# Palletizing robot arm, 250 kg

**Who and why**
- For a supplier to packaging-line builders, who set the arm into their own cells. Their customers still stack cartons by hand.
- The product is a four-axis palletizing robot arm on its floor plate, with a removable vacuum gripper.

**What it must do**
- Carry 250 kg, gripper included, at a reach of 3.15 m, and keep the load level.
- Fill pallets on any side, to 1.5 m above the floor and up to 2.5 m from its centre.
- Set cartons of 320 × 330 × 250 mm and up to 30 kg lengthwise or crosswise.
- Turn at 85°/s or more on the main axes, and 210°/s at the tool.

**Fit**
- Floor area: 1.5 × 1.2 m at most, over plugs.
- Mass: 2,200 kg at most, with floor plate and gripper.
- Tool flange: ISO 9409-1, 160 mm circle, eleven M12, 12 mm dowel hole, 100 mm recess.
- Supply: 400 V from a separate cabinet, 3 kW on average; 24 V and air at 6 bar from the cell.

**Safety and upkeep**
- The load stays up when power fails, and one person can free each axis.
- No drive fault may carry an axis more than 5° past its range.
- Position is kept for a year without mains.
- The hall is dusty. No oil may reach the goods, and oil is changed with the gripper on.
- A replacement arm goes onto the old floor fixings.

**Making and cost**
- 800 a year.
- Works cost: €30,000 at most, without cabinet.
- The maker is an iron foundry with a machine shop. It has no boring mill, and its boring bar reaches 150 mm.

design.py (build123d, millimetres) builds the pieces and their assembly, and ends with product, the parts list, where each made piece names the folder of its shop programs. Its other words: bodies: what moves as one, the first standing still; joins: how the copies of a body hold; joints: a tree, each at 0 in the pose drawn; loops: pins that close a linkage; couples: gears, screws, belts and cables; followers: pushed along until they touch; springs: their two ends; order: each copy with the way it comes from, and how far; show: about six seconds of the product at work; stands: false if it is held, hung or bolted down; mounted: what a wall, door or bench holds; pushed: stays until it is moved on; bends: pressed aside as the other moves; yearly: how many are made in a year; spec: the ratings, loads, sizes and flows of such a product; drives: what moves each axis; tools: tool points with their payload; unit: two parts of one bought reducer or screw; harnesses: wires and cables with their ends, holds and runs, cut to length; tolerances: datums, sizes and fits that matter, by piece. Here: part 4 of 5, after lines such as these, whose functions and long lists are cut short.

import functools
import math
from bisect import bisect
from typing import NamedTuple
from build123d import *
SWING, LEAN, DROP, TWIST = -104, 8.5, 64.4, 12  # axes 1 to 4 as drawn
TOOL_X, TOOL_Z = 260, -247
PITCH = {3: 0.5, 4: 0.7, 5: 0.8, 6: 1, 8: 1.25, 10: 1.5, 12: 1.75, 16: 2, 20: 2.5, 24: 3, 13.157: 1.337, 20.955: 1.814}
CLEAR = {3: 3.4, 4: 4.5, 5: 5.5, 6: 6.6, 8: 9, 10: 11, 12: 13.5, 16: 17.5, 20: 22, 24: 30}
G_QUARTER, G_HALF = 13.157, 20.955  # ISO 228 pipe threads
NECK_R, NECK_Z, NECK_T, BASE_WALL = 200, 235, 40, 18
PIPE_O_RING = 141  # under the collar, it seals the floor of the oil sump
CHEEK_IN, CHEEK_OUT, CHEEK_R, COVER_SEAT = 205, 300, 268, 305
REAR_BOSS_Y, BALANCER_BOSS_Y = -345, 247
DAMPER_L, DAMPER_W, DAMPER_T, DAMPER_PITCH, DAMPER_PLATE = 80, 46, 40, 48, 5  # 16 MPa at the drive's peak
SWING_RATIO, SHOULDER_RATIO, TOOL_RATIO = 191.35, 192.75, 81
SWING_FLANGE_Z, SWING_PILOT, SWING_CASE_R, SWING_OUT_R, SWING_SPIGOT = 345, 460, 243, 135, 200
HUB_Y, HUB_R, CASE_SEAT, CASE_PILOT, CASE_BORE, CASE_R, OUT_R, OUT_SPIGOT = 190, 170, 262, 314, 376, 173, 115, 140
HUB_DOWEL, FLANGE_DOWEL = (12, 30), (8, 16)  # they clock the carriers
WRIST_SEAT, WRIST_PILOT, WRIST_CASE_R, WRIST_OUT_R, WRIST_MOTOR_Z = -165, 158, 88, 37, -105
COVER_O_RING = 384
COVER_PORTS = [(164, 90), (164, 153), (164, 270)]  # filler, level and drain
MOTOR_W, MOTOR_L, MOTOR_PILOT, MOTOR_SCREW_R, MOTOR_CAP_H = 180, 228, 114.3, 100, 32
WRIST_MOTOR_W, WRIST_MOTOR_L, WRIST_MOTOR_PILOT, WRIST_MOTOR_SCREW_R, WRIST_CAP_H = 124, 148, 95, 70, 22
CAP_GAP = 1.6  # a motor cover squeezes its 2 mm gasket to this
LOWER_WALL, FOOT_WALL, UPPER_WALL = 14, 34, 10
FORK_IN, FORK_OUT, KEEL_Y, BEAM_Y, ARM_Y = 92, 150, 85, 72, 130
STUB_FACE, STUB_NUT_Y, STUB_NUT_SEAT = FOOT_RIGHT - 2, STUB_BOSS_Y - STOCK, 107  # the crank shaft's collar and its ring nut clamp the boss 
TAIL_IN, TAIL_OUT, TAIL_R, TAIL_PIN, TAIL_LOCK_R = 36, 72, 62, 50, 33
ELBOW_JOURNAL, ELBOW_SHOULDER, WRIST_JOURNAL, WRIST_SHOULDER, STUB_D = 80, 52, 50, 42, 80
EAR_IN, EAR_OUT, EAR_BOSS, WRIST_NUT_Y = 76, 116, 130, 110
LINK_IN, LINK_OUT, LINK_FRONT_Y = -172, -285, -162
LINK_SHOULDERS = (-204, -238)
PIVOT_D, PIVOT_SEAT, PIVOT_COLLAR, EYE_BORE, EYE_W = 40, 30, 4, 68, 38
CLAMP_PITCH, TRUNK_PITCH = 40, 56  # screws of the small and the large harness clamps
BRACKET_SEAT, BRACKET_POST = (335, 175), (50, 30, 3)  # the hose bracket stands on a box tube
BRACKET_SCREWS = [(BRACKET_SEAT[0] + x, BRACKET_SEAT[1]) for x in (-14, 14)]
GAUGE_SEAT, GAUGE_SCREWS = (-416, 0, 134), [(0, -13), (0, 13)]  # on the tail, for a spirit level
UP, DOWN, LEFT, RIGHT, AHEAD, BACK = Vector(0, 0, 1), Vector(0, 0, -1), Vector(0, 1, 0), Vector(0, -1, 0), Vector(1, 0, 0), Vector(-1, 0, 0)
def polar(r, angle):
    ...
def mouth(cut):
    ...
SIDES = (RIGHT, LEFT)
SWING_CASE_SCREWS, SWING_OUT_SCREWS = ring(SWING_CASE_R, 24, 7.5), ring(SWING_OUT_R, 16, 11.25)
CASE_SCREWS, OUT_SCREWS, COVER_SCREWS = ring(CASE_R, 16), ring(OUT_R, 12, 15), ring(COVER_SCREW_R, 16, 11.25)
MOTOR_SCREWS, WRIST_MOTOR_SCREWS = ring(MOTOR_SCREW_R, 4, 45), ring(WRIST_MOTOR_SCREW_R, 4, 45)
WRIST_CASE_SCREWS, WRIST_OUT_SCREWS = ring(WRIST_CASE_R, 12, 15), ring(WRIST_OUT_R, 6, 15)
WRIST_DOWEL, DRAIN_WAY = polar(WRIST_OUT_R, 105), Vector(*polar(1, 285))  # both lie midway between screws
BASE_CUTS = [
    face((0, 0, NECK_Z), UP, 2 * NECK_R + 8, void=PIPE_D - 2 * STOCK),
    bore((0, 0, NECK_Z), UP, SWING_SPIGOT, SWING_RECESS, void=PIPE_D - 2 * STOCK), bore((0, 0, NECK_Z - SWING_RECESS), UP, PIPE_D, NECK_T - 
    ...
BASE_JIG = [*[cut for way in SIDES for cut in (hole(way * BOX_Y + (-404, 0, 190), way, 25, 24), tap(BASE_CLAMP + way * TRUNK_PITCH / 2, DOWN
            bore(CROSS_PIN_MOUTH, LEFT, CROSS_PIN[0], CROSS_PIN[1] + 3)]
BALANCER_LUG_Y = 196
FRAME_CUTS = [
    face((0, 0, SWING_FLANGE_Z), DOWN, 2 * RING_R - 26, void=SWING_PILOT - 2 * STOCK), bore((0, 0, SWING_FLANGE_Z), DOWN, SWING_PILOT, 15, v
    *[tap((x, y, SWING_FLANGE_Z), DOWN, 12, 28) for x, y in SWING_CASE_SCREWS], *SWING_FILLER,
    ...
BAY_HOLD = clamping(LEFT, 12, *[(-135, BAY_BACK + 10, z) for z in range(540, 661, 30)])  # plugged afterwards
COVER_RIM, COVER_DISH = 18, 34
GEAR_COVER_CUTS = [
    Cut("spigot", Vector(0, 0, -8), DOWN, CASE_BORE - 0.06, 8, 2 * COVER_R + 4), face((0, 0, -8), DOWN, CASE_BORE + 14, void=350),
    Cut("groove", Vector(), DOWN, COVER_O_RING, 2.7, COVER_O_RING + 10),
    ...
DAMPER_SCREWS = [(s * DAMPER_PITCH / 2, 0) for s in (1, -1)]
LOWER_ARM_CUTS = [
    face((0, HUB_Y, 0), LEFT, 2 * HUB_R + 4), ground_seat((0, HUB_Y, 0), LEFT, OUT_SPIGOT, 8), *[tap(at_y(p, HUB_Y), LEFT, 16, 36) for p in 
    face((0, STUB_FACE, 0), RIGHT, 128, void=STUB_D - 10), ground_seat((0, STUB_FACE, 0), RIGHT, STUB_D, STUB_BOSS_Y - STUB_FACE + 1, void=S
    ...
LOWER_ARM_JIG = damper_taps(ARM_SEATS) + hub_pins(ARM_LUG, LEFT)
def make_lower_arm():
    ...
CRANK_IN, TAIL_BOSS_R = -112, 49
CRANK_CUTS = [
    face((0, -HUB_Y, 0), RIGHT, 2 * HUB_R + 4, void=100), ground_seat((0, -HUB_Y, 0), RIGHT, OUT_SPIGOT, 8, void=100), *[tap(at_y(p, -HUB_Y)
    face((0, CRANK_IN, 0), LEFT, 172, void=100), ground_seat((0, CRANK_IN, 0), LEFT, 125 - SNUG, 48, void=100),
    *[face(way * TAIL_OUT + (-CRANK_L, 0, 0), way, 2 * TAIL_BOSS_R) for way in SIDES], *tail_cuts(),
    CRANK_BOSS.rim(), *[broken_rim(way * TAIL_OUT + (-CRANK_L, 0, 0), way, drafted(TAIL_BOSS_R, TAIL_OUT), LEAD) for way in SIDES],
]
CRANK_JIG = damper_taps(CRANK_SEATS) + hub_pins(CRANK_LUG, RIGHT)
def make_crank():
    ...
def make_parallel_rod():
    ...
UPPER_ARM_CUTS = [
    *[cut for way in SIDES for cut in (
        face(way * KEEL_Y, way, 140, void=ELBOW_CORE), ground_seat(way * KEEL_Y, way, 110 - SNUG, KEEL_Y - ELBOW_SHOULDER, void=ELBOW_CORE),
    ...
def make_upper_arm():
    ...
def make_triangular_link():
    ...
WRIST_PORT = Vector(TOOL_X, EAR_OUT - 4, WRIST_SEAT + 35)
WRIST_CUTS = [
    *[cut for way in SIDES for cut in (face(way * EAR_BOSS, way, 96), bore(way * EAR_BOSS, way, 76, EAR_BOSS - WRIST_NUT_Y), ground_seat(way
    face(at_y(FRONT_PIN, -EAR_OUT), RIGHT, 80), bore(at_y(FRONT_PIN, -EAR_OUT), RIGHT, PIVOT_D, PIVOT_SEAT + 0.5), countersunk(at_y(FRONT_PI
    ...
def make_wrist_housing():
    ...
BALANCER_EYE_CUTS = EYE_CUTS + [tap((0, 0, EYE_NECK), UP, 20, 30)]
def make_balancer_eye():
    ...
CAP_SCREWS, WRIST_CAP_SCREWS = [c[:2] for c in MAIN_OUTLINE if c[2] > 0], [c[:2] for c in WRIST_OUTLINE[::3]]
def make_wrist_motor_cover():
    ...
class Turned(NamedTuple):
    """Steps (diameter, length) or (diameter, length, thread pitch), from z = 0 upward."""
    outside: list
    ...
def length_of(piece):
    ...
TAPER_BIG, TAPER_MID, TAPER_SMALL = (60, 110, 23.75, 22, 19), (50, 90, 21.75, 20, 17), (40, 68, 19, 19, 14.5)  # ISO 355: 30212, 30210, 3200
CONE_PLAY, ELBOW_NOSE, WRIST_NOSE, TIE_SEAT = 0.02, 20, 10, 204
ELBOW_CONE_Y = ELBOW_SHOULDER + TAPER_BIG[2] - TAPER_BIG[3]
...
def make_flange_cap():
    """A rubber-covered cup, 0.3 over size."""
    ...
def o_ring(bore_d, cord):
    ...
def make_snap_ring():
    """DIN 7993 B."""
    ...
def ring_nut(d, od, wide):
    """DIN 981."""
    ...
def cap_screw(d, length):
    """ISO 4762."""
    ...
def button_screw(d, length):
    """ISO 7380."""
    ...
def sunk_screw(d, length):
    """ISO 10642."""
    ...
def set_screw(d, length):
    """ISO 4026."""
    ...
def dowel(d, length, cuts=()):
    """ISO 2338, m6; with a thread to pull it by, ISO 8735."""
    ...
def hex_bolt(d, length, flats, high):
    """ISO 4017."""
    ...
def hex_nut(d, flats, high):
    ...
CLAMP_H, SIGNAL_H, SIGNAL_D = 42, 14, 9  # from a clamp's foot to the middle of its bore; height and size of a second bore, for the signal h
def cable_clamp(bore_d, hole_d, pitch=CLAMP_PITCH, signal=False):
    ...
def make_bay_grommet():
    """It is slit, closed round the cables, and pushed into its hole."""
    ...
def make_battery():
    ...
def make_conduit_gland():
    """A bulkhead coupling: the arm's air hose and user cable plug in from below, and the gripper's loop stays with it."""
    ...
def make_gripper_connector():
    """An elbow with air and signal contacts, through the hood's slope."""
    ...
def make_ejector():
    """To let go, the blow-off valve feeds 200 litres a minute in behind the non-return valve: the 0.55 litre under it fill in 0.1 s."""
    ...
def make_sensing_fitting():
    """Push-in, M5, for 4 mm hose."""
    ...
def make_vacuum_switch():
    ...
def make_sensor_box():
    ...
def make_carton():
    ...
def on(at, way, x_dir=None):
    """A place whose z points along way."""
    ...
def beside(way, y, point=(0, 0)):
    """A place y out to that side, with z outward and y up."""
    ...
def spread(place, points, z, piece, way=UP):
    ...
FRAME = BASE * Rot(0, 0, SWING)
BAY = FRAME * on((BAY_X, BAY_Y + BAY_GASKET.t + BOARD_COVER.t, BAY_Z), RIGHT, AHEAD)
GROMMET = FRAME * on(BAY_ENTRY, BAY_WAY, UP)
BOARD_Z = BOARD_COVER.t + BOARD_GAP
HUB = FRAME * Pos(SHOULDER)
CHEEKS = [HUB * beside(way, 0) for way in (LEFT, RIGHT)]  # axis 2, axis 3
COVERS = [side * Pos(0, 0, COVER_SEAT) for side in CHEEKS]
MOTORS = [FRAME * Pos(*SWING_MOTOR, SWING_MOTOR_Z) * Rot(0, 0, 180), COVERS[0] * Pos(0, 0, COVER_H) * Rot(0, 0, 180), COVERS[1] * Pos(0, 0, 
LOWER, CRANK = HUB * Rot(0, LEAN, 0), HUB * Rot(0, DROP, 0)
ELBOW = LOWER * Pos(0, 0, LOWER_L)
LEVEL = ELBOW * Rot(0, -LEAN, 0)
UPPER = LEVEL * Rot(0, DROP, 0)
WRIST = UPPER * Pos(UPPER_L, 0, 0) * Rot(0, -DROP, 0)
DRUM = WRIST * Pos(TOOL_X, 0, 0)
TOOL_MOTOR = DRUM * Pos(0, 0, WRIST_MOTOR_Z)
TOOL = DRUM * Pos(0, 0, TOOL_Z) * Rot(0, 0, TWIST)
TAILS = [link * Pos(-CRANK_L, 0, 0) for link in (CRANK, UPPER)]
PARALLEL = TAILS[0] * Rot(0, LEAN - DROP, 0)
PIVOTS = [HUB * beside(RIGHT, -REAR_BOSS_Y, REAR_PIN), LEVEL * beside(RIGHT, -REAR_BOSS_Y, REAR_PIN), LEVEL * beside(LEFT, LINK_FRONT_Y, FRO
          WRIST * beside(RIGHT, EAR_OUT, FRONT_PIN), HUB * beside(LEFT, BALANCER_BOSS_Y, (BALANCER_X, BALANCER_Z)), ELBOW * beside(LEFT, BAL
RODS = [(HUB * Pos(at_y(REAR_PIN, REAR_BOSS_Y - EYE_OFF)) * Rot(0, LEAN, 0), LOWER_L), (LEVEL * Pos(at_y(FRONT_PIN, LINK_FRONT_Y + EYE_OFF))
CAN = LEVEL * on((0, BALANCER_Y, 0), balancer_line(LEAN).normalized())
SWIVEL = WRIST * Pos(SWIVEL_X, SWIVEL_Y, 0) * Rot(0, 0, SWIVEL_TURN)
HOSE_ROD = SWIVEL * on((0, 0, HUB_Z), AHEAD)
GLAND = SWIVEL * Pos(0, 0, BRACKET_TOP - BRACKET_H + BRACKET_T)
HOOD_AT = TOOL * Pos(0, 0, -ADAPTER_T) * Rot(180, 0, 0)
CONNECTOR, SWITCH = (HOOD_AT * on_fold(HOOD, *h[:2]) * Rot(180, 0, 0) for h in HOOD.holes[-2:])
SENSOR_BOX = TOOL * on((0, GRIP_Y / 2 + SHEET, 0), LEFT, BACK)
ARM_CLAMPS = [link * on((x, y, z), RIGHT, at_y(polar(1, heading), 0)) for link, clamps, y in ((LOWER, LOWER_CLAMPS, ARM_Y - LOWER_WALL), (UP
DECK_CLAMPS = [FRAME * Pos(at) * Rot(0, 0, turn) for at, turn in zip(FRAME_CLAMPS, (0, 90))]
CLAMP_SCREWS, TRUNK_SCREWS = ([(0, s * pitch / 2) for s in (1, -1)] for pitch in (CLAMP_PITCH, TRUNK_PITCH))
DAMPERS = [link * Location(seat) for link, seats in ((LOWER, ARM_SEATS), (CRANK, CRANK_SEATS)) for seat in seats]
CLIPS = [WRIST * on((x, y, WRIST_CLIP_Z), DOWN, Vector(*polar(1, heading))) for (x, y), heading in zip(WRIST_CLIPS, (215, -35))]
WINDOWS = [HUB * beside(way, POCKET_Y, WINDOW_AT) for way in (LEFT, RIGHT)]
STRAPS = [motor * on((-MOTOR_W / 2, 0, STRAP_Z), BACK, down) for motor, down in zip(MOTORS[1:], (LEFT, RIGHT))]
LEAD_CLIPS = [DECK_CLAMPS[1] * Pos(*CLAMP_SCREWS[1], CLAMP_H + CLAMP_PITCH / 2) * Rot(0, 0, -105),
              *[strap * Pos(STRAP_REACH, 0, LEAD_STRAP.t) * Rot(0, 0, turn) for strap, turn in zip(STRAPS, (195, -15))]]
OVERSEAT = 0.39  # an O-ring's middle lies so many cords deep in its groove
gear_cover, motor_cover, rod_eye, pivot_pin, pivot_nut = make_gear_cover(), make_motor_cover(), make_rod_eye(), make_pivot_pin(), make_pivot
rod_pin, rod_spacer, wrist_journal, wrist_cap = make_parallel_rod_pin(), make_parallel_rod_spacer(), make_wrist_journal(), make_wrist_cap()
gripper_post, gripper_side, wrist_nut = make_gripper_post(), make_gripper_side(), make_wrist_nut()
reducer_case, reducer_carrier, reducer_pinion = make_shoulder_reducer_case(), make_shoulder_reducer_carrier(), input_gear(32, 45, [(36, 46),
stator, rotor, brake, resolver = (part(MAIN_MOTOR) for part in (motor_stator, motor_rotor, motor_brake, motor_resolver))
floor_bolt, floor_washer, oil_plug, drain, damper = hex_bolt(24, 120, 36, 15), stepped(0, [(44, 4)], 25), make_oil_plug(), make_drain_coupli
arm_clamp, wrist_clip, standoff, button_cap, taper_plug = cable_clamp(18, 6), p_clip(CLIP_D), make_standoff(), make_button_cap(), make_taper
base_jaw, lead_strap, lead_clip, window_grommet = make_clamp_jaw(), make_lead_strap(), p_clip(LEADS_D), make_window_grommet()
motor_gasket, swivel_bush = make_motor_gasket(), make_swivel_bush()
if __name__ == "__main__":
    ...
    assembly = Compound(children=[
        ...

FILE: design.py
        *[link * beside(way, HUB_Y + 3.5 * OVERSEAT) * o_ring(CARRIER_RINGS[0], 3.5) for link, way in ((LOWER, LEFT), (CRANK, RIGHT))],  # Carrier O-ring
        *[link * beside(way, HUB_Y + 3.5 * OVERSEAT) * o_ring(CARRIER_RINGS[1], 3.5) for link, way in ((LOWER, LEFT), (CRANK, RIGHT))],  # Outer carrier O-ring
        *[motor * reducer_pinion for motor in MOTORS[1:]],  # Shoulder pinion
        *[motor * pinion_screw(MAIN_MOTOR) for motor in MOTORS],  # Pinion screw
        *[screw for side in CHEEKS for screw in spread(side, CASE_SCREWS, CASE_SEAT + 20, cap_screw(12, 40))],  # Shoulder case screw
        *[screw for link, way in ((LOWER, LEFT), (CRANK, RIGHT)) for screw in spread(link * beside(way, 0), OUT_SCREWS, HUB_Y + 92, cap_screw(16, 120))],  # Shoulder carrier screw
        *[cover * gear_cover for cover in COVERS],  # Gear cover
        *[cover * Pos(0, 0, 3.5 * OVERSEAT) * o_ring(COVER_O_RING, 3.5) for cover in COVERS],  # Gear cover O-ring
        *[screw for cover in COVERS for screw in spread(cover, COVER_SCREWS, COVER_RIM, cap_screw(10, 35))],  # Gear cover screw
        *[cover * Pos(*polar(*port), COVER_DISH) * oil_plug for cover in COVERS for port in COVER_PORTS[:2]],  # Oil plug
        *[cover * Pos(*polar(*COVER_PORTS[2]), COVER_DISH) * drain for cover in COVERS],  # Drain coupling
        *[motor * stator for motor in MOTORS],  # Main motor stator
        *[motor * rotor for motor in MOTORS],  # Main motor rotor
        *[motor * brake for motor in MOTORS],  # Main motor brake
        *[motor * resolver for motor in MOTORS],  # Main motor resolver
        *[motor * Pos(0, 0, 3 * OVERSEAT) * o_ring(122, 3) for motor in MOTORS],  # Motor O-ring
        *[motor * Pos(0, 0, MOTOR_L) * motor_gasket for motor in MOTORS],  # Motor gasket
        *[motor * Pos(0, 0, MOTOR_L + CAP_GAP) * motor_cover for motor in MOTORS],  # Motor cover
        *[screw for motor in MOTORS for screw in spread(motor, CAP_SCREWS, MOTOR_L + CAP_GAP + MOTOR_CAP_H, button_screw(5, 45))],  # Motor cover screw
        *[screw for motor in MOTORS for screw in spread(motor, MOTOR_SCREWS, MOTOR_FLANGE, cap_screw(12, 35))],  # Motor screw
        DECK_CLAMPS[0] * cable_clamp(33, CLEAR[6], TRUNK_PITCH),  # Frame cable clamp-1
        DECK_CLAMPS[1] * cable_clamp(18, CLEAR[6], signal=True),  # Branch cable clamp-1
        *spread(DECK_CLAMPS[0], TRUNK_SCREWS, CLAMP_H + TRUNK_PITCH / 2, cap_screw(6, 80)),  # Frame clamp screw
        *[DECK_CLAMPS[1] * Pos(x, y, CLAMP_H + CLAMP_PITCH / 2 + under) * cap_screw(6, 75) for (x, y), under in zip(CLAMP_SCREWS, (0, 2))],  # Branch clamp screw
        *[window * window_grommet for window in WINDOWS],  # Window grommet
        *[strap * lead_strap for strap in STRAPS],  # Lead strap
        *[screw for strap in STRAPS for screw in spread(strap, STRAP_SCREWS, LEAD_STRAP.t, button_screw(6, 16))],  # Strap screw
        *[clip * lead_clip for clip in LEAD_CLIPS],  # Lead clip
        *[clip * Pos(0, 0, 2) * button_screw(6, 10) for clip in LEAD_CLIPS[1:]],  # Lead clip screw
        GROMMET * make_bay_grommet(),  # Bay grommet-1
        *[FRAME * Location(mouth(cut)) * stepped(-8, [(6.5, 8), (9, 1.5)]) for cut in BAY_HOLD],  # Bay plug
        BAY * Pos(0, 0, BOARD_COVER.t) * make_bay_gasket(),  # Bay gasket-1
        BAY * Pos(*SMB_AT, BOARD_Z) * make_measurement_board(),  # Measurement board-1
        BAY * Pos(*BRAKE_AT, BOARD_Z) * make_brake_release_board(),  # Brake release board-1
        *spread(BAY, BOARD_POSTS, BOARD_COVER.t, standoff),  # Standoff
        *spread(BAY, BOARD_POSTS, BOARD_Z + BOARD_T, cap_screw(3, 6)),  # Board screw
        *spread(BAY, BATTERY_SCREWS, BOARD_COVER.t + 3, cap_screw(3, 6)),  # Board screw
        BAY * Pos(BATTERY_SCREWS[0][0] + 40, BATTERY_SCREWS[0][1], BOARD_COVER.t) * make_battery(),  # Backup battery-1
        *spread(BAY * Pos(*BRAKE_AT), BUTTONS, 0, button_cap),  # Button cap

        LOWER * make_lower_arm(),  # Lower arm-1
        CRANK * make_crank(),  # Crank-1
        *[seat * damper for seat in DAMPERS],  # Stop damper
        *[screw for seat in DAMPERS for screw in spread(seat, DAMPER_SCREWS, DAMPER_PLATE, cap_screw(8, 20))],  # Damper screw
        *[link * beside(way, HUB_Y - HUB_DOWEL[1] / 2, (0, OUT_R)) * dowel(*HUB_DOWEL) for link, way in ((LOWER, LEFT), (CRANK, RIGHT))],  # Hub dowel
        LOWER * beside(RIGHT, -STUB_FACE - STUB_SEAT - STUB_THREAD) * make_crank_shaft(),  # Crank shaft-1
        LOWER * beside(LEFT, STUB_NUT_Y) * ring_nut(STUB_D, 105, 15),  # Crank shaft nut-1
        *[HUB * beside(RIGHT, y - CRANK_IN) * roller_outer(STUB_D, 125, 22) for y in (4, 26)],  # Crank bearing outer ring
        *[HUB * beside(RIGHT, y - CRANK_IN) * roller_inner(STUB_D, 125, 22) for y in (4, 26)],  # Crank bearing inner ring
        HUB * on(RIGHT * (3.5 - CRANK_IN), LEFT) * lip_seal(92, 125, 5),  # Crank seal-1
        PARALLEL * make_parallel_rod(),  # Parallel rod-1
        *[tail * beside(RIGHT, -TAIL_OUT) * rod_pin for tail in TAILS],  # Parallel rod pin
        *[tail * beside(RIGHT, TAIL_OUT + 5, (TAIL_LOCK_R, 0)) * button_screw(6, 16) for tail in TAILS],  # Pin screw
        *[tail * beside(way, 20) * rod_spacer for tail in TAILS for way in SIDES],  # Parallel rod spacer
        *[tail * beside(RIGHT, -20) * roller_outer(TAIL_PIN, 80, 40) for tail in TAILS],  # Parallel rod bearing outer ring
        *[tail * beside(RIGHT, -20) * roller_inner(TAIL_PIN, 80, 40) for tail in TAILS],  # Parallel rod bearing inner ring
        *[tail * beside(LEFT, -30) * lip_seal(60, 80, 8) for tail in TAILS],  # Parallel rod seal
        *[tail * beside(RIGHT, -30) * lip_seal(60, 72, 8) for tail in TAILS],  # Parallel rod inner seal

        UPPER * make_upper_arm(),  # Upper arm-1
        *[ELBOW * beside(way, ELBOW_SHOULDER) * taper_cup(TAPER_BIG) for way in SIDES],  # Elbow bearing outer ring
        *[ELBOW * beside(way, ELBOW_SHOULDER) * taper_cone(TAPER_BIG) for way in SIDES],  # Elbow bearing inner ring
        *[ELBOW * on(way * (KEEL_Y - 1), -way) * lip_seal(ELBOW_JOURNAL, 110, 8) for way in SIDES],  # Elbow seal
        ELBOW * beside(RIGHT, -ELBOW_CONE_Y) * make_elbow_spacer(),  # Elbow spacer-1
        ELBOW * beside(RIGHT, JOURNAL_Y) * make_link_journal(),  # Link journal-1
        ELBOW * beside(LEFT, JOURNAL_Y) * make_balancer_journal(),  # Balancer journal-1
        *[ELBOW * beside(way, FORK_OUT) * ring_nut(80, 105, 15) for way in SIDES],  # Elbow ring nut
        ELBOW * beside(RIGHT, TIE_SEAT) * cap_screw(20, 280),  # Elbow tie bolt-1
        UPPER * Pos(GAUGE_SEAT) * make_gauge_cover(),  # Gauge cover-1
        *spread(UPPER * Pos(GAUGE_SEAT), GAUGE_SCREWS, GAUGE_COVER.t, button_screw(5, 12)),  # Gauge cover screw
        *[clamp * arm_clamp for clamp in ARM_CLAMPS],  # Arm cable clamp
        *[screw for clamp, wall in zip(ARM_CLAMPS, [LOWER_WALL] * 2 + [UPPER_WALL] * 2) for screw in spread(clamp, CLAMP_SCREWS, -wall, cap_screw(6, 30), DOWN)],  # Clamp screw

        LEVEL * make_triangular_link(),  # Triangular link-1
        *[LEVEL * on((0, y, 0), way) * taper_cup(TAPER_MID) for y, way in zip(LINK_SHOULDERS, (LEFT, RIGHT))],  # Link bearing outer ring
        *[LEVEL * on((0, y, 0), way) * taper_cone(TAPER_MID) for y, way in zip(LINK_SHOULDERS, (LEFT, RIGHT))],  # Link bearing inner ring
        LEVEL * beside(RIGHT, 1 - LINK_IN) * lip_seal(70, 90, 8),  # Link seal-1
        LEVEL * beside(RIGHT, -LINK_OUT - 7) * make_link_cap(),  # Link cap-1
        ELBOW * beside(RIGHT, TAPER_MID[2] - LINK_SHOULDERS[1]) * ring_nut(50, 70, 11),  # Ring nut-1
        *[pivot * Pos(0, 0, -PIVOT_SEAT) * pivot_pin for pivot in PIVOTS[:5]],  # Pivot pin
        *[pivot * Pos(0, 0, PIVOT_COLLAR) * roller_outer(PIVOT_D, EYE_BORE, EYE_W) for pivot in PIVOTS],  # Pivot bearing outer ring
        *[pivot * Pos(0, 0, PIVOT_COLLAR) * roller_inner(PIVOT_D, EYE_BORE, EYE_W) for pivot in PIVOTS],  # Pivot bearing inner ring
        *[pivot * Pos(0, 0, PIVOT_COLLAR + EYE_W) * pivot_nut for pivot in PIVOTS],  # Pivot nut
        PIVOTS[2] * Pos(0, 0, -PIVOT_SEAT - 6) * stepped(0, [(44, 4)], 13.5),  # Pivot washer-1
        PIVOTS[2] * on((0, 0, -PIVOT_SEAT - 6), DOWN) * hex_bolt(12, 25, 18, 7.5),  # Pivot screw-1
        PIVOTS[4] * on((0, 0, BALANCER_LUG_Y - BALANCER_BOSS_Y), DOWN) * hex_bolt(12, 40, 18, 7.5),  # Balancer pin screw-1
        *[pivot * on((0, 0, REAR_BOSS_Y + CHEEK_OUT), DOWN) * hex_bolt(12, 40, 18, 7.5) for pivot in PIVOTS[:2]],  # Rear pin screw
        PIVOTS[3] * on((0, 0, EAR_IN + 1 - EAR_OUT), DOWN) * sunk_screw(12, 35),  # Ear pin screw-1
        RODS[0][0] * Pos(0, 0, TUBE_START) * make_lower_levelling_tube(),  # Lower levelling tube-1
        RODS[1][0] * Pos(0, 0, TUBE_START) * make_upper_levelling_tube(),  # Upper levelling tube-1
        *[rod * end * rod_eye for rod, length in RODS for end in (Pos(), Pos(0, 0, length) * Rot(0, 180, 0))],  # Rod eye

        CAN * beside(LEFT, -20) * make_balancer_ear(),  # Balancer ear-1
        CAN * Pos(0, 0, CAN_TOP - length_of(TOP_WALL)) * make_balancer_top_wall(),  # Balancer top wall-1
        CAN * Pos(0, 0, CAN_END + CAN_LIP) * make_balancer_can(),  # Balancer can-1
        CAN * Pos(0, 0, CAN_END) * make_balancer_end_wall(),  # Balancer end wall-1
        CAN * Pos(0, 0, CAN_END - 4) * make_guide_ring(),  # Guide ring-1
        CAN * Pos(0, 0, CAN_END + END_WALL.groove[1] + SNAP_WIRE / 2) * make_snap_ring(),  # Snap ring-1
        CAN * Pos(0, 0, CAN_TOP - GUIDE_L) * make_guide_tube(),  # Guide tube-1
        CAN * Pos(0, 0, CAN_TOP - GUIDE_L) * make_tip_bush(),  # Tip bush-1
        CAN * Pos(0, 0, SPRING_FOOT) * make_outer_spring(),  # Outer spring-1
        CAN * Pos(0, 0, SPRING_FOOT + SPRING_STEP) * make_inner_spring(),  # Inner spring-1
        CAN * Pos(0, 0, SPRING_HEAD - SPRING_STEP - SPRING_SPIGOT) * make_piston(),  # Piston-1
        *spread(CAN, JACK_SCREWS, CAN_TOP + 10, set_screw(12, 30)),  # Jack screw
        CAN * Pos(0, 0, ROD_FOOT) * make_piston_rod(),  # Piston rod-1
        CAN * Pos(0, 0, ROD_FOOT + ROD_L - 40) * make_rod_bush(),  # Rod bush-1
        CAN * Pos(0, 0, ROD_FOOT - 8) * make_rod_plug(),  # Rod plug-1
        CAN * Pos(0, 0, ROD_FOOT + 24) * stepped(0, [(47, 14)], 20),  # Swivel bearing-1
        CAN * Pos(0, 0, ROD_FOOT + 16) * stepped(0, [(28, 8)], 20.5),  # Eye spacer-1
        CAN * Pos(0, 0, ROD_FOOT + 38) * cap_screw(20, 45),  # Eye screw-1
        CAN * Pos(0, 0, -BALANCER_L) * Rot(0, 0, 180) * make_balancer_eye(),  # Balancer eye-1

        WRIST * make_wrist_housing(),  # Wrist housing-1
        *[WRIST * beside(way, WRIST_SHOULDER) * taper_cup(TAPER_SMALL) for way in SIDES],  # Wrist bearing outer ring
        *[WRIST * beside(way, WRIST_SHOULDER) * taper_cone(TAPER_SMALL) for way in SIDES],  # Wrist bearing inner ring
        *[WRIST * on(way * BEAM_Y, -way) * lip_seal(WRIST_JOURNAL, 68, 8) for way in SIDES],  # Wrist seal
        *[WRIST * beside(way, WRIST_SHOULDER - 7.5) * lip_seal(48, 62, 7) for way in SIDES],  # Wrist inner seal
        WRIST * beside(RIGHT, -WRIST_SHOULDER) * make_wrist_spacer(),  # Wrist spacer-1
        *[WRIST * beside(way, WRIST_SHOULDER - WRIST_NOSE) * wrist_journal for way in SIDES],  # Wrist journal
        *[WRIST * beside(way, WRIST_NUT_Y) * wrist_nut for way in SIDES],  # Wrist nut
        WRIST * beside(RIGHT, 112) * stepped(-224, [(12, 224)]),  # Wrist tie rod-1
        *[WRIST * beside(way, WRIST_SHOULDER + 55) * hex_nut(12, 18, 10.8) for way in SIDES],  # Tie rod nut
        *[WRIST * beside(way, EAR_BOSS - 5) * wrist_cap for way in SIDES],  # Wrist cap
        DRUM * make_wrist_reducer_case(),  # Wrist reducer case-1
        DRUM * Pos(0, 0, WRIST_SEAT + 6) * o_ring(WRIST_PILOT - PILOT_RING, 3),  # Wrist case O-ring-1
        DRUM * Rot(0, 0, TWIST) * make_wrist_reducer_carrier(),  # Wrist reducer carrier-1
        TOOL_MOTOR * input_gear(19, 32, [(20, 26), (34, 30)]),  # Wrist pinion-1
        TOOL_MOTOR * pinion_screw(WRIST_MOTOR),  # Wrist pinion screw-1
        *spread(DRUM, WRIST_CASE_SCREWS, WRIST_SEAT - 25, cap_screw(8, 40), DOWN),  # Wrist case screw
        TOOL_MOTOR * motor_stator(WRIST_MOTOR),  # Wrist motor stator-1
        TOOL_MOTOR * motor_rotor(WRIST_MOTOR),  # Wrist motor rotor-1
        TOOL_MOTOR * motor_brake(WRIST_MOTOR),  # Wrist motor brake-1
        TOOL_MOTOR * motor_resolver(WRIST_MOTOR),  # Wrist motor resolver-1
        TOOL_MOTOR * Pos(0, 0, 3 * OVERSEAT) * o_ring(103, 3),  # Wrist motor O-ring-1
        TOOL_MOTOR * Pos(0, 0, WRIST_MOTOR_L) * make_wrist_motor_gasket(),  # Wrist motor gasket-1
        TOOL_MOTOR * Pos(0, 0, WRIST_MOTOR_L + CAP_GAP) * make_wrist_motor_cover(),  # Wrist motor cover-1
        *spread(TOOL_MOTOR, WRIST_CAP_SCREWS, WRIST_MOTOR_L + CAP_GAP + WRIST_CAP_H, button_screw(5, 35)),  # Wrist cover screw
        *spread(TOOL_MOTOR, WRIST_MOTOR_SCREWS, MOTOR_FLANGE, cap_screw(8, 35)),  # Wrist motor screw
        TOOL * make_tool_flange(),  # Tool flange-1
        TOOL * Pos(*WRIST_DOWEL, FLANGE_T - FLANGE_DOWEL[1] / 2) * dowel(*FLANGE_DOWEL),  # Flange dowel-1
        TOOL * Pos(0, 0, FLANGE_T - CARRIER_NOSE / 2) * o_ring(FLANGE_BORE - PILOT_RING, 3),  # Flange O-ring-1
        TOOL * Pos(0, 0, FLANGE_RECESS) * make_flange_cap(),  # Flange cap-1
        WRIST * on(WRIST_PORT, LEFT) * oil_plug,  # Oil plug-5
        *spread(TOOL, WRIST_OUT_SCREWS, 21, cap_screw(12, 30), DOWN),  # Flange screw
        *[clip * wrist_clip for clip in CLIPS],  # Wrist cable clip
        *[clip * Pos(0, 0, 2) * button_screw(6, 12) for clip in CLIPS],  # Plate screw

        WRIST * beside(LEFT, -EAR_IN, BRACKET_SEAT) * make_bracket_post(),  # Bracket post-1
        WRIST * on((SWIVEL_X, BRACKET_Y, BRACKET_Z), LEFT, UP) * make_hose_bracket(),  # Hose bracket-1
        *[WRIST * beside(LEFT, BRACKET_Y + HOSE_BRACKET.t, p) * cap_screw(8, 180) for p in BRACKET_SCREWS],  # Carrier screw
        SWIVEL * Pos(0, 0, BRACKET_TOP) * make_swivel_tube(),  # Swivel tube-1
        SWIVEL * Pos(0, 0, HUB_Z + BUSH_FLANGE[1]) * make_swivel_hub(),  # Swivel hub-1
        *[SWIVEL * on((0, 0, z), way) * swivel_bush for z, way in ((HUB_Z, UP), (HUB_Z + HUB_H, DOWN))],  # Swivel bush
        SWIVEL * Pos(0, 0, SWIVEL_NUT_Z) * make_swivel_nut(),  # Swivel nut-1
        SWIVEL * beside(RIGHT, -SWIVEL_ARM.t / 2, (0, HUB_Z)) * make_swivel_arm(),  # Swivel arm-1
        HOSE_ROD * Pos(0, 0, TAB_X) * make_swivel_tab(),  # Swivel tab-1
        HOSE_ROD * Pos(0, 0, SWIVEL_REACH - RING_BOSS + 10) * stepped(-HOSE_ROD_L, [(8, HOSE_ROD_L)]),  # Hose rod-1
        *[HOSE_ROD * on((0, 0, z), way) * hex_nut(8, 13, 6.8) for z, way in ((TAB_X, DOWN), (TAB_X + SWIVEL_TAB.t, UP), (SWIVEL_REACH - RING_BOSS, DOWN))],  # Hose rod nut
        SWIVEL * Pos(SWIVEL_REACH, 0, HUB_Z) * make_hose_ring(),  # Hose ring-1
        SWIVEL * Pos(0, 0, SWIVEL_TOP) * stepped(-24, [(SWIVEL_BORE + 1, 24), (46, 2)], 33.5),  # Conduit bush-1
        SWIVEL * Pos(0, 0, SWIVEL_NUT_Z + SWIVEL_NUT_H) * make_bush_retainer(),  # Bush retainer-1
        *spread(SWIVEL, RETAINER_SCREWS, SWIVEL_NUT_Z + SWIVEL_NUT_H + SHEET, button_screw(4, 8)),  # Retainer screw
        GLAND * make_conduit_gland(),  # Conduit gland-1
        SWIVEL * Pos(0, 0, BRACKET_TOP - BRACKET_H - 5) * hex_nut(40, 46, 5),  # Gland nut-1

        TOOL * Pos(0, 0, -ADAPTER_T) * make_adapter_plate(),  # Adapter plate-1
        TOOL * Pos(FLANGE_R, 0, -2 * ADAPTER_T) * dowel(12, 30),  # Tool dowel-1
        TOOL * Pos(0, 0, 6 - length_of(CENTRING_BOSS)) * make_centring_boss(),  # Centring boss-1
        HOOD_AT * make_gripper_hood(),  # Gripper hood-1
        TOOL * Pos(0, 0, TOP_Z) * make_gripper_top_plate(),  # Gripper top plate-1
        *spread(TOOL, GRIP_SCREWS, -ADAPTER_T, cap_screw(12, 30), DOWN),  # Gripper screw
        *spread(TOOL, HANGER_SCREWS, 0, sunk_screw(10, 30)),  # Hanger screw
        *[TOOL * Rot(0, 0, turn) * Pos(0, POST_Y, VACUUM_Z) * gripper_post for turn in (0, 180)],  # Gripper post
        *spread(TOOL, POST_SCREWS, TOP_Z + HEAD_SEAT, cap_screw(8, 20)),  # Bracket screw
        TOOL * Pos(0, 0, VACUUM_Z - VACUUM_T) * make_vacuum_plate(),  # Vacuum plate-1
        *spread(TOOL, POST_SCREWS, VACUUM_Z - VACUUM_T + 10, cap_screw(8, 30), DOWN),  # Post screw
        TOOL * Pos(0, 0, PAD_Z + FOAM_T) * make_restrictor_sheet(),  # Restrictor sheet-1

        TOOL * Pos(0, 0, PAD_Z) * plate(SUCTION_PAD),  # Suction pad-1
        TOOL * Pos(*SENSING_PORT, VACUUM_Z) * make_sensing_fitting(),  # Sensing fitting-1
        *[TOOL * beside(way, GRIP_Y / 2) * gripper_side for way in SIDES],  # Gripper side
        *[TOOL * beside(way, GRIP_Y / 2 + SHEET + 2 * (way == LEFT and p[0] == 0), p) * button_screw(5, 12) for way in SIDES for p in SIDE_SCREWS],  # Side screw
        TOOL * Pos(0, 0, VACUUM_Z) * make_ejector(),  # Vacuum ejector-1
        TOOL * Pos(VACUUM_PORT, 0, VACUUM_Z + 3 * OVERSEAT) * o_ring(26, 3),  # Ejector O-ring-1
        *spread(TOOL, EJECTOR_SCREWS, VACUUM_Z + 4, button_screw(5, 12)),  # Side screw
        CONNECTOR * make_gripper_connector(),  # Gripper connector-1
        CONNECTOR * Pos(0, 0, -SHEET - 4) * hex_nut(32, 36, 4),  # Connector nut-1
        SWITCH * make_vacuum_switch(),  # Vacuum switch-1
        SWITCH * Pos(0, 0, -SHEET - 4) * hex_nut(30, 36, 4),  # Switch nut-1
        SENSOR_BOX * make_sensor_box(),  # Carton sensor-1
        TOOL * Pos(0, 0, PAD_Z) * make_carton(),  # Carton-1
    ])


# ================================================================ product
def point(place, *at):
    return [round(v, 3) for v in (place * Pos(*at)).position]


def heading(place, way=UP):
    return [round(v, 6) for v in (place * Pos(Vector(way).normalized())).position - place.position]


def copies(*names):
    """'Pin-2' is one copy, 'Pin-2..5' are four."""
    out = []
    for name in names:
        piece, _, numbers = name.rpartition("-")
        first, _, last = numbers.partition("..")
        out += [f"{piece}-{n}" for n in range(int(first), int(last or first) + 1)]
    return out


def thread(male, d, start, end, pitch=None):
    return {"male": male, "d": d, "pitch": pitch or PITCH[d], "from": [round(v, 3) for v in start], "to": [round(v, 3) for v in end]}


def along_z(male, d, z0, z1, pitch=None, points=((0, 0),)):
    return [thread(male, d, (x, y, z0), (x, y, z1), pitch) for x, y in points]


def centre_thread(m):
    screw, depth = CENTRE_TAPS[m.shaft]
    return along_z(False, screw, -m.out, depth - m.out)


def threads_of(source):
    found = [thread(False, c.d, c.at, c.at - c.way * c.depth) for c in getattr(source, "cuts", source) if c.kind == "tap"]
    if isinstance(source, Turned):
        for male, steps in ((True, source.outside), (False, source.inside)):
            z = 0
            for d, length, *pitch in steps:
                found += along_z(male, d, z, z + length, *pitch) if pitch else []
                z += length
    return found


def made(name, material, finish, source=()):
    return {name: {"folder": name.lower().replace(" ", "_"), "material": material, "finish": finish, **({"threads": threads_of(source)} if threads_of(source) else {})}}


def bought(name, sold_as, finish, grams, material="steel", **more):
    return {name: {"bought": sold_as, "finish": finish, "material": material, "grams": grams, **more}}


def standard(sizes, finish):
    return {name: {"bought": size, "finish": finish} for name, size in sizes.items()}


def bearing(name, sold_as, grams):
    return {**bought(f"{name} outer ring", sold_as, "steel", round(0.35 * grams)), **bought(f"{name} inner ring", sold_as, "steel", round(0.65 * grams))}


WHITE, DARK, BLACKENED, RUBBER = "#e4e8e2 paint", "#2b2d2f paint", "blackened steel", "black rubber"
IRON, ALLOY, C45, S355, MILD, GALVANISED, STAINLESS, ALUMINIUM = (
    "ductile iron", "alloy steel 42CrMo4", "steel C45", "structural steel S355", "mild steel S235", "galvanised steel DX51D", "stainless steel 304", "aluminium 6061-T6")
SWING_REDUCER = f"hollow cycloidal reducer, RV-500C class, with centre gear and pinion, ratio {SWING_RATIO}, 4900 N m rated, 12250 N m peak"
SHOULDER_REDUCER = f"cycloidal reducer, RV-500N class, with input gear, ratio {SHOULDER_RATIO}, 4900 N m rated, 12250 N m peak"
WRIST_REDUCER = f"cycloidal reducer, RV-40E class, with input gear, ratio {TOOL_RATIO}, 412 N m rated, 1029 N m peak"
# At 95 degrees a second the main motors run at 3,050 rpm, where 1.6 N m/A makes 295 V of back-EMF. Top speed lasts under a second in each move;
# the mean speed of a palletizing cycle lies under the rated 1,650 rpm.
MAIN_SERVO = "AC servo motor 400 V 5.5 kW, 32 N m and 20 A rated, 80 N m and 50 A peak, 3300 rpm at most, with resolver, thermistor and 24 V holding brake 45 N m"
WRIST_SERVO = "AC servo motor 400 V 1.5 kW, 6 N m rated, 17 N m peak, 3.5 A, with resolver, thermistor and 24 V holding brake 8 N m"
POWER_CONNECTOR = "heavy-duty connector, size 16B, four modules of 4 contacts 40 A 830 V in an earthed frame: bulkhead housing, locking lever and hood"

PIECES = {
    **made("Floor plate", MILD, "#8d8f8c paint", FLOOR_PLATE), **made("Base", IRON, WHITE, BASE_CUTS + BASE_JIG), **made("Frame", IRON, WHITE, FRAME_CUTS),
    **made("Gear cover", IRON, WHITE, GEAR_COVER_CUTS), **made("Lower arm", IRON, WHITE, LOWER_ARM_CUTS + LOWER_ARM_JIG), **made("Crank", IRON, WHITE, CRANK_CUTS + CRANK_JIG),
    **made("Parallel rod", IRON, WHITE), **made("Upper arm", IRON, WHITE, UPPER_ARM_CUTS), **made("Triangular link", IRON, WHITE), **made("Wrist housing", IRON, WHITE, WRIST_CUTS),
    **made("Rod eye", "cast steel", WHITE), **made("Balancer eye", "cast steel", WHITE, BALANCER_EYE_CUTS),
    **made("Lower levelling tube", S355, WHITE), **made("Upper levelling tube", S355, WHITE),
    **made("Motor cover", "aluminium A380", WHITE), **made("Wrist motor cover", "aluminium A380", WHITE),
    **made("Motor gasket", "rubber NBR", RUBBER), **made("Wrist motor gasket", "rubber NBR", RUBBER), **made("Lead strap", MILD, WHITE, LEAD_STRAP),
    **made("Base cover", GALVANISED, "zinc steel"), **made("Connector plate", GALVANISED, "zinc steel"), **made("Blanking plate", GALVANISED, "zinc steel"),
    **made("Bottom plate", GALVANISED, "zinc steel"), **made("Board cover", "steel DC01", WHITE, BOARD_COVER), **made("Bay gasket", "rubber NBR", RUBBER), **made("Gauge cover", "steel DC01", BLACKENED),
    **made("Measurement board", "FR4", "green"), **made("Brake release board", "FR4", "green"),
    **made("Cable pipe", S355, BLACKENED), **made("Cable guide", "acetal (POM)", "black plastic"),
    **made("Stop pin", ALLOY, "#8a7d55 paint"), **made("Stop socket", ALLOY, BLACKENED), **made("Crank shaft", ALLOY, "steel", CRANK_SHAFT),
    **made("Parallel rod pin", ALLOY, WHITE, TAIL_SHAFT), **made("Parallel rod spacer", C45, BLACKENED),
    **made("Link journal", ALLOY, BLACKENED, LINK_JOURNAL), **made("Balancer journal", ALLOY, WHITE, BALANCER_JOURNAL), **made("Wrist journal", ALLOY, BLACKENED, WRIST_SLEEVE),
    **made("Pivot pin", ALLOY, WHITE, PIVOT_PIN), **made("Pivot nut", C45, WHITE, PIVOT_NUT), **made("Link cap", ALUMINIUM, WHITE), **made("Wrist cap", ALUMINIUM, WHITE),
    **made("Elbow spacer", C45, "steel"), **made("Wrist spacer", C45, BLACKENED), **made("Wrist nut", C45, BLACKENED, WRIST_NUT), **made("Tool flange", C45, BLACKENED, TOOL_FLANGE),
    **made("Balancer ear", S355, WHITE), **made("Balancer top wall", S355, WHITE, TOP_WALL), **made("Balancer can", S355, WHITE), **made("Balancer end wall", S355, WHITE),
    **made("Guide tube", S355, "steel"), **made("Tip bush", "phosphor bronze", "bronze"), **made("Rod bush", "phosphor bronze", "bronze"), **made("Guide ring", "acetal (POM)", "black plastic"),
    **made("Piston", S355, "steel"), **made("Piston rod", S355, WHITE, PISTON_ROD), **made("Rod plug", C45, WHITE, ROD_PLUG),
    **made("Outer spring", "spring steel", BLACKENED), **made("Inner spring", "spring steel", BLACKENED),
    **made("Hose bracket", STAINLESS, "stainless steel"), **made("Swivel tube", STAINLESS, "stainless steel", SWIVEL_TUBE), **made("Swivel hub", STAINLESS, "stainless steel"),
    **made("Swivel nut", STAINLESS, "stainless steel", SWIVEL_NUT), **made("Swivel arm", STAINLESS, "stainless steel"), **made("Swivel tab", STAINLESS, "stainless steel"),
    **made("Bush retainer", STAINLESS, "stainless steel"),
    **made("Bracket post", STAINLESS, "stainless steel"), **made("Centring boss", ALUMINIUM, "aluminium"), **made("Restrictor sheet", STAINLESS, "stainless steel"),
    **made("Adapter plate", MILD, BLACKENED), **made("Gripper hood", STAINLESS, "stainless steel"), **made("Gripper side", STAINLESS, "stainless steel"),
    **made("Gripper top plate", ALUMINIUM, "aluminium", GRIPPER_TOP), **made("Gripper post", ALUMINIUM, "aluminium", POST_CUTS), **made("Vacuum plate", ALUMINIUM, "aluminium", VACUUM_CUTS),

    **bought("Swing reducer case", SWING_REDUCER, WHITE, 62000),
    **bought("Swing reducer carrier", SWING_REDUCER, "steel", 80000, threads=along_z(False, 16, NECK_Z, NECK_Z + 36, points=SWING_OUT_SCREWS)),
    **bought("Swing centre gear", SWING_REDUCER, "steel", 10500), **bought("Swing pinion", SWING_REDUCER, "steel", 1500),
    **bought("Shoulder reducer case", SHOULDER_REDUCER, "steel", 17000), **bought("Shoulder reducer carrier", SHOULDER_REDUCER, "steel", 44000), **bought("Shoulder pinion", SHOULDER_REDUCER, "steel", 850),
    **bought("Wrist reducer case", WRIST_REDUCER, WHITE, 5300), **bought("Wrist pinion", WRIST_REDUCER, "steel", 220),
    **bought("Wrist reducer carrier", WRIST_REDUCER, "steel", 3800, threads=along_z(False, 12, TOOL_Z + FLANGE_T, TOOL_Z + FLANGE_T + 24, points=WRIST_OUT_SCREWS)),
    **bought("Main motor stator", MAIN_SERVO, WHITE, 17500, threads=along_z(False, 5, MOTOR_L, MOTOR_L - 14, points=CAP_SCREWS) + threads_of(STRAP_TAPS)),
    **bought("Main motor rotor", MAIN_SERVO, "steel", 7500, threads=centre_thread(MAIN_MOTOR)),
    **bought("Main motor brake", MAIN_SERVO, "steel", 2600), **bought("Main motor resolver", MAIN_SERVO, "steel", 300),
    **bought("Wrist motor stator", WRIST_SERVO, WHITE, 6200, threads=along_z(False, 5, WRIST_MOTOR_L, WRIST_MOTOR_L - 14, points=WRIST_CAP_SCREWS)),
    **bought("Wrist motor rotor", WRIST_SERVO, "steel", 2300, threads=centre_thread(WRIST_MOTOR)),
    **bought("Wrist motor brake", WRIST_SERVO, "steel", 800), **bought("Wrist motor resolver", WRIST_SERVO, "steel", 180),

    **bearing("Crank bearing", "cylindrical roller bearing NU1016, 80 x 125 x 22", 1000), **bearing("Parallel rod bearing", "sealed double-row roller bearing NNF 5010, 50 x 80 x 40", 760),
    **bearing("Elbow bearing", "tapered bearing ISO 355, 60 x 110 x 23.75", 880), **bearing("Link bearing", "tapered bearing ISO 355, 50 x 90 x 21.75", 540),
    **bearing("Wrist bearing", "tapered bearing ISO 355, 40 x 68 x 19", 270), **bearing("Pivot bearing", "sealed double-row roller bearing NNF 5008, 40 x 68 x 38", 550),
    **bearing("Centre gear bearing", "deep-groove ball bearing 61830, 150 x 190 x 20", 1200), **bought("Swivel bearing", "angular-contact ball bearing 7204, 20 x 47 x 14", "steel", 110),
    **{k: v for name, size, grams in (("Pipe", "130 x 160 x 12", 110), ("Parallel rod", "60 x 80 x 8", 30), ("Elbow", "80 x 110 x 8", 55), ("Link", "70 x 90 x 8", 35), ("Wrist", "50 x 68 x 8", 22),
                                      ("Parallel rod inner", "60 x 72 x 8", 18), ("Wrist inner", "48 x 62 x 7", 15))
       for k, v in bought(f"{name} seal", f"radial shaft seal DIN 3760, {size}", RUBBER, grams, "rubber NBR").items()},
    **standard({"Swing O-ring": "ORING 220x3.5", "Carrier O-ring": "ORING 170x3.5", "Gear cover O-ring": f"ORING {COVER_O_RING}x3.5", "Motor O-ring": "ORING 122x3", "Wrist motor O-ring": "ORING 103x3",
                "Outer carrier O-ring": "ORING 255x3.5", "Pipe O-ring": f"ORING {PIPE_O_RING}x3.5", "Ejector O-ring": "ORING 26x3", "Flange O-ring": f"ORING {FLANGE_BORE - PILOT_RING}x3",
                **{f"{name} case O-ring": f"ORING {pilot - PILOT_RING}x3" for name, pilot in (("Swing", SWING_PILOT), ("Shoulder", CASE_PILOT), ("Wrist", WRIST_PILOT))}}, RUBBER),
    **bought("Snap ring", "round-wire snap ring DIN 7993 B 95", BLACKENED, 16), **bought("Eye spacer", "spacer sleeve 20.5 x 28 x 8", "steel", 18),
    **bought("Crank seal", "thin lip seal 92 x 125 x 5", RUBBER, 25, "rubber NBR"), **bought("Flange cap", "gearbox end cap seal 50 x 7", RUBBER, 15, "rubber NBR"),
    **bought("Stop damper", "polyurethane block buffer 80 x 46 x 40 on a steel plate, 92 Shore A", RUBBER, 280, "rubber"),
    **bought("Stop sleeve", "polyurethane stop sleeve 50 x 96", RUBBER, 110, "rubber"),
    **bought("Bay grommet", "slit sealing grommet for a 36 mm hole", RUBBER, 18, "rubber NBR"), **bought("Bay plug", "sealing plug for a 5.5 mm hole", RUBBER, 0.4, "rubber NBR"),

    **standard({"Floor bolt": "ISO4017 M24x120", "Floor washer": "ISO7089 M24", "Plate screw": "ISO7380 M6x12 with thread lock", "Board screw": "ISO4762 M3x6 with nylon patch",
                "Panel screw": "ISO7380 M4x12", "Panel nut": "ISO4032 M4 with thread lock", "Balancer pin screw": "ISO4017 M12x40 with thread lock",
                "Motor cover screw": "ISO7380 M5x45 with thread lock", "Wrist cover screw": "ISO7380 M5x35 with thread lock", "Pin screw": "ISO7380 M6x16 with thread lock",
                "Side screw": "ISO7380 M5x12 with thread lock", "Bracket screw": "ISO4762 M8x20 with thread lock",
                "Post screw": "ISO4762 M8x30", "Clamp screw": "ISO4762 M6x30 with thread lock", "Frame clamp screw": "ISO4762 M6x80 with thread lock", "Base clamp screw": "ISO4762 M6x80 with thread lock",
                "Branch clamp screw": "ISO4762 M6x75 with thread lock", "Damper screw": "ISO4762 M8x20 with thread lock", "Carrier screw": "ISO4762 M8x180 with thread lock",
                "Rear pin screw": "ISO4017 M12x40 with thread lock", "Ear pin screw": "ISO10642 M12x35 with thread lock", "Jack screw": "ISO4026 M12x30 with nylon patch",
                "Strap screw": "ISO7380 M6x16 with thread lock", "Lead clip screw": "ISO7380 M6x10 with thread lock", "Retainer screw": "ISO7380 M4x8 with thread lock",
                "Hose rod": "ROD M8x150 with thread lock", "Hose rod nut": "ISO4032 M8 with thread lock",
                "Earth screw": "ISO4762 M6x12", "Gauge cover screw": "ISO7380 M5x12 with thread lock",
                "Wrist tie rod": "ROD M12x224 with thread lock", "Tie rod nut": "ISO4032 M12 with thread lock"}, "zinc steel"),
    **standard({"Swing carrier screw": "ISO4762 M16x70", "Swing case screw": "ISO4762 M12x55", "Shoulder case screw": "ISO4762 M12x40", "Shoulder carrier screw": "ISO4762 M16x120",
                "Elbow tie bolt": "ISO4762 M20x280 with thread lock", "Eye screw": "ISO4762 M20x45 with thread lock", "Wrist case screw": "ISO4762 M8x40", "Flange screw": "ISO4762 M12x30", "Gripper screw": "ISO4762 M12x30",
                "Hanger screw": "ISO10642 M10x30 with thread lock", "Pinion screw": "ISO4762 M12x60 with thread lock", "Wrist pinion screw": "ISO4762 M6x35 with thread lock",
                "Tool dowel": "ISO2338 12x30", "Hub dowel": "ISO2338 12x30", "Flange dowel": "ISO2338 8x16"}, BLACKENED),
    **bought("Guide pin", "hardened locating pin, round head 20 x 23, shank 16 m6", BLACKENED, 87), **bought("Diamond pin", "hardened locating pin, diamond head 20 x 23, shank 16 m6", BLACKENED, 78),
    **standard({"Gear cover screw": "ISO4762 M10x35", "Motor screw": "ISO4762 M12x35", "Wrist motor screw": "ISO4762 M8x35", "Pivot screw": "ISO4017 M12x25 with thread lock"}, WHITE),
    **bought("Pivot washer", "large washer DIN 440, M12", WHITE, 42), **bought("Cross pin", "hardened pull dowel ISO 8735, 12 x 120", "steel", 103),
    **bought("Elbow ring nut", "lock nut DIN 981 KM16, M80 x 2, with thread lock", WHITE, 400, threads=along_z(False, 80, 0, 15, 2)),
    **bought("Crank shaft nut", "lock nut DIN 981 KM16, M80 x 2, with thread lock", "steel", 400, threads=along_z(False, STUB_D, 0, 15, 2)),
    **bought("Ring nut", "lock nut DIN 981 KM10, M50 x 1.5, with thread lock", "steel", 150, threads=along_z(False, 50, 0, 11, 1.5)),
    **bought("Oil plug", "magnetic screw plug DIN 908, G1/2, with sealing washer", WHITE, 45, threads=along_z(True, G_HALF, 0, -14)),
    **bought("Taper plug", "magnetic taper plug DIN 906, R1/4, with thread lock and sealant", "zinc steel", 8, threads=along_z(True, G_QUARTER, -1, -11)),
    **bought("Drain coupling", "oil drain coupling G1/2 with dust cap", "#14456e plastic", 110, threads=along_z(True, G_HALF, 0, -12)),
    **bought("Standoff", "hexagon standoff M3 x 8, male and female", "brass", 2, "brass", threads=along_z(True, 3, 0, -3) + along_z(False, 3, BOARD_GAP, 2)),

    **bought("Base cable clamp", "harness clamp half, 19 and 9, for two M6 screws", "black plastic", 58, "PA6"),
    **bought("Arm cable clamp", "harness clamp 18 with two M6 inserts", "black plastic", 80, "PA6", threads=along_z(False, 6, 0, 24, points=CLAMP_SCREWS)),
    **bought("Frame cable clamp", "harness clamp 33 for two M6 screws", "black plastic", 100, "PA6"), **bought("Branch cable clamp", "harness clamp 18 and 9 for two M6 screws", "black plastic", 70, "PA6"),
    **bought("Wrist cable clip", "rubber-lined P-clip DIN 3016, 16 x 15", "zinc steel", 20), **bought("Lead clip", "rubber-lined P-clip DIN 3016, 18 x 15", "zinc steel", 22),
    **bought("Window grommet", "slit oval grommet for a 92 x 52 hole, bore 18", RUBBER, 80, "rubber NBR"),
    **bought("Power socket", POWER_CONNECTOR, DARK, 140, "aluminium"), **bought("Power plug", POWER_CONNECTOR, DARK, 220, "aluminium"), **bought("Power lever", POWER_CONNECTOR, DARK, 30),
    **bought("Signal socket", "M23 panel socket, 12 contacts 8 A", "nickel", 55, "brass", threads=along_z(True, 25, 0, -12, 1.5) + along_z(True, 23, 3, 15, 1)),
    **bought("Signal socket nut", "panel nut M25 x 1.5", "nickel", 8, "brass", threads=along_z(False, 25, 0, 3.5, 1.5)),
    **bought("Signal plug", "M23 cable plug, 12 contacts 8 A", "nickel", 110, "brass", threads=along_z(False, 23, 0, 8, 1)),
    **bought("Backup battery", "lithium primary battery pack 7.2 V 3.6 Ah with fuse and lead", "black plastic", 80, "ABS"), **bought("Button cap", "silicone push-button boot 16 with guard rim", RUBBER, 2, "silicone"),
    **bought("Swivel bush", "flanged polymer plain bearing ISO 3547, 50 x 55 x 24, self-lubricating", "#3a3c3e plastic", 16, "acetal (POM)"),
    **bought("Hose ring", "two-screw pipe clamp 44 with M8 boss", "zinc steel", 85, threads=[thread(False, 8, (-RING_BOSS, 0, 0), (12 - RING_BOSS, 0, 0))]),
    **bought("Conduit gland", "conduit bulkhead coupling M40 x 1.5 with air and signal contacts", "black plastic", 60, "PA6", threads=along_z(True, 40, 0, -12, 1.5)),
    **bought("Conduit bush", "slit conduit bush for a 42 mm bore", RUBBER, 18, "rubber NBR"), **bought("Gland nut", "gland nut M40 x 1.5", "black plastic", 6, "PA6", threads=along_z(False, 40, 0, 5, 1.5)),
    **bought("Gripper connector", "conduit elbow M32 x 1.5 with air and signal contacts", "black plastic", 150, "PA6", threads=along_z(True, 32, 0, -12, 1.5)),
    **bought("Connector nut", "gland nut M32 x 1.5", "black plastic", 4, "PA6", threads=along_z(False, 32, 0, 4, 1.5)),
    **bought("Vacuum ejector", "multi-stage vacuum ejector 6 bar with normally open 24 V supply valve, normally closed 24 V blow-off valve, non-return valve and silencer", "#1d4f9c plastic", 880, "aluminium"),
    **bought("Sensing fitting", "push-in pneumatic fitting M5, 4 mm tube, straight, 10 bar", "nickel", 8, "brass", threads=along_z(True, 5, 0, -4)),
    **bought("Vacuum switch", "vacuum switch 24 V with display and 4 mm push-in port", "black plastic", 60, "ABS", threads=along_z(True, 30, 0, -12, 1.5)),
    **bought("Switch nut", "panel nut M30 x 1.5", "black plastic", 4, "PA6", threads=along_z(False, 30, 0, 4, 1.5)), **bought("Carton sensor", "photoelectric sensor box 24 V", DARK, 450, "aluminium"),
    **bought("Suction pad", "perforated suction foam, self-adhesive, 338 x 342 x 8", "#222222 foam", 95, "foam"),
    **bought("Carton", "filled carton 320 x 330 x 250", "#c39a55 paint", 12000, "card", prop=True),
}

BODIES = {
    "base": copies("Base-1"),
    "frame": copies("Frame-1", "Swing reducer case-1", "Swing case O-ring-1", "Shoulder case O-ring-1..2", "Taper plug-2", "Balancer pin screw-1",
                    "Swing case screw-1..24", "Pipe seal-1", "Centre gear bearing outer ring-1", "Shoulder reducer case-1..2", "Shoulder case screw-1..32", "Gear cover-1..2", "Gear cover O-ring-1..2",
                    "Gear cover screw-1..32", "Oil plug-1..4", "Drain coupling-1..2", "Main motor stator-1..3", "Main motor brake-1..3", "Main motor resolver-1..3", "Motor O-ring-1..3",
                    "Motor cover-1..3", "Motor cover screw-1..24", "Motor screw-1..12", "Frame cable clamp-1", "Branch cable clamp-1", "Frame clamp screw-1..2", "Board cover-1", "Plate screw-19..24",
                    "Branch clamp screw-1..2", "Bay grommet-1", "Bay plug-1..5", "Bay gasket-1", "Rear pin screw-1",
                    "Motor gasket-1..3", "Window grommet-1..2", "Lead strap-1..2", "Strap screw-1..4", "Lead clip-1..3", "Lead clip screw-1..2",
                    "Measurement board-1", "Brake release board-1", "Standoff-1..10", "Board screw-1..12", "Backup battery-1", "Button cap-1..4",
                    *[f"{piece}-{n}" for piece in ("Pivot pin", "Pivot bearing inner ring", "Pivot nut") for n in (1, 5)]),
    "stop pin": copies("Stop pin-1"),
    "swing rotor": copies("Main motor rotor-1", "Swing pinion-1", "Pinion screw-1"),
    "centre gear": copies("Swing centre gear-1", "Centre gear bearing inner ring-1"),
    "lower arm rotor": copies("Main motor rotor-2", "Shoulder pinion-1", "Pinion screw-2"),
    "crank rotor": copies("Main motor rotor-3", "Shoulder pinion-2", "Pinion screw-3"),
    "lower arm": copies("Lower arm-1", "Shoulder reducer carrier-1", "Carrier O-ring-1", "Outer carrier O-ring-1", "Shoulder carrier screw-1..12", "Stop damper-1..4", "Crank shaft-1", "Crank bearing inner ring-1..2",
                        "Elbow bearing inner ring-1..2", "Link journal-1", "Balancer journal-1", "Elbow ring nut-1..2", "Elbow tie bolt-1", "Arm cable clamp-1..2", "Clamp screw-1..4",
                        "Link bearing inner ring-1..2", "Ring nut-1", "Pivot bearing inner ring-6", "Pivot nut-6", "Elbow spacer-1", "Damper screw-1..8", "Hub dowel-1", "Crank shaft nut-1"),
    "crank": copies("Crank-1", "Shoulder reducer carrier-2", "Carrier O-ring-2", "Outer carrier O-ring-2", "Shoulder carrier screw-13..24", "Stop damper-5..6", "Crank bearing outer ring-1..2",
                    "Crank seal-1", "Parallel rod pin-1", "Pin screw-1", "Parallel rod spacer-1..2", "Parallel rod bearing inner ring-1", "Damper screw-9..12", "Hub dowel-2"),
    "parallel rod": copies("Parallel rod-1", "Parallel rod bearing outer ring-1..2", "Parallel rod seal-1..2", "Parallel rod inner seal-1..2"),
    "upper arm": copies("Upper arm-1", "Parallel rod pin-2", "Pin screw-2", "Parallel rod spacer-3..4", "Parallel rod bearing inner ring-2", "Elbow bearing outer ring-1..2", "Elbow seal-1..2",
                        "Arm cable clamp-3..4", "Clamp screw-5..8", "Wrist bearing outer ring-1..2", "Wrist seal-1..2", "Wrist inner seal-1..2", "Gauge cover-1", "Gauge cover screw-1..2"),
    "triangular link": copies("Triangular link-1", "Link bearing outer ring-1..2", "Link seal-1", "Link cap-1", "Pivot pin-2..3", "Pivot bearing inner ring-2..3", "Pivot nut-2..3",
                              "Pivot washer-1", "Pivot screw-1", "Rear pin screw-2"),
    "lower levelling rod": copies("Lower levelling tube-1", "Rod eye-1..2", "Pivot bearing outer ring-1..2"),
    "upper levelling rod": copies("Upper levelling tube-1", "Rod eye-3..4", "Pivot bearing outer ring-3..4"),
    "balancer can": copies("Balancer can-1", "Balancer ear-1", "Balancer top wall-1", "Balancer end wall-1", "Guide ring-1", "Guide tube-1", "Tip bush-1", "Outer spring-1", "Inner spring-1",
                           "Snap ring-1", "Pivot bearing outer ring-6", "Jack screw-1..2"),
    "balancer piston": copies("Piston rod-1", "Piston-1", "Rod bush-1", "Rod plug-1", "Swivel bearing-1", "Eye spacer-1", "Eye screw-1", "Balancer eye-1", "Pivot bearing outer ring-5"),
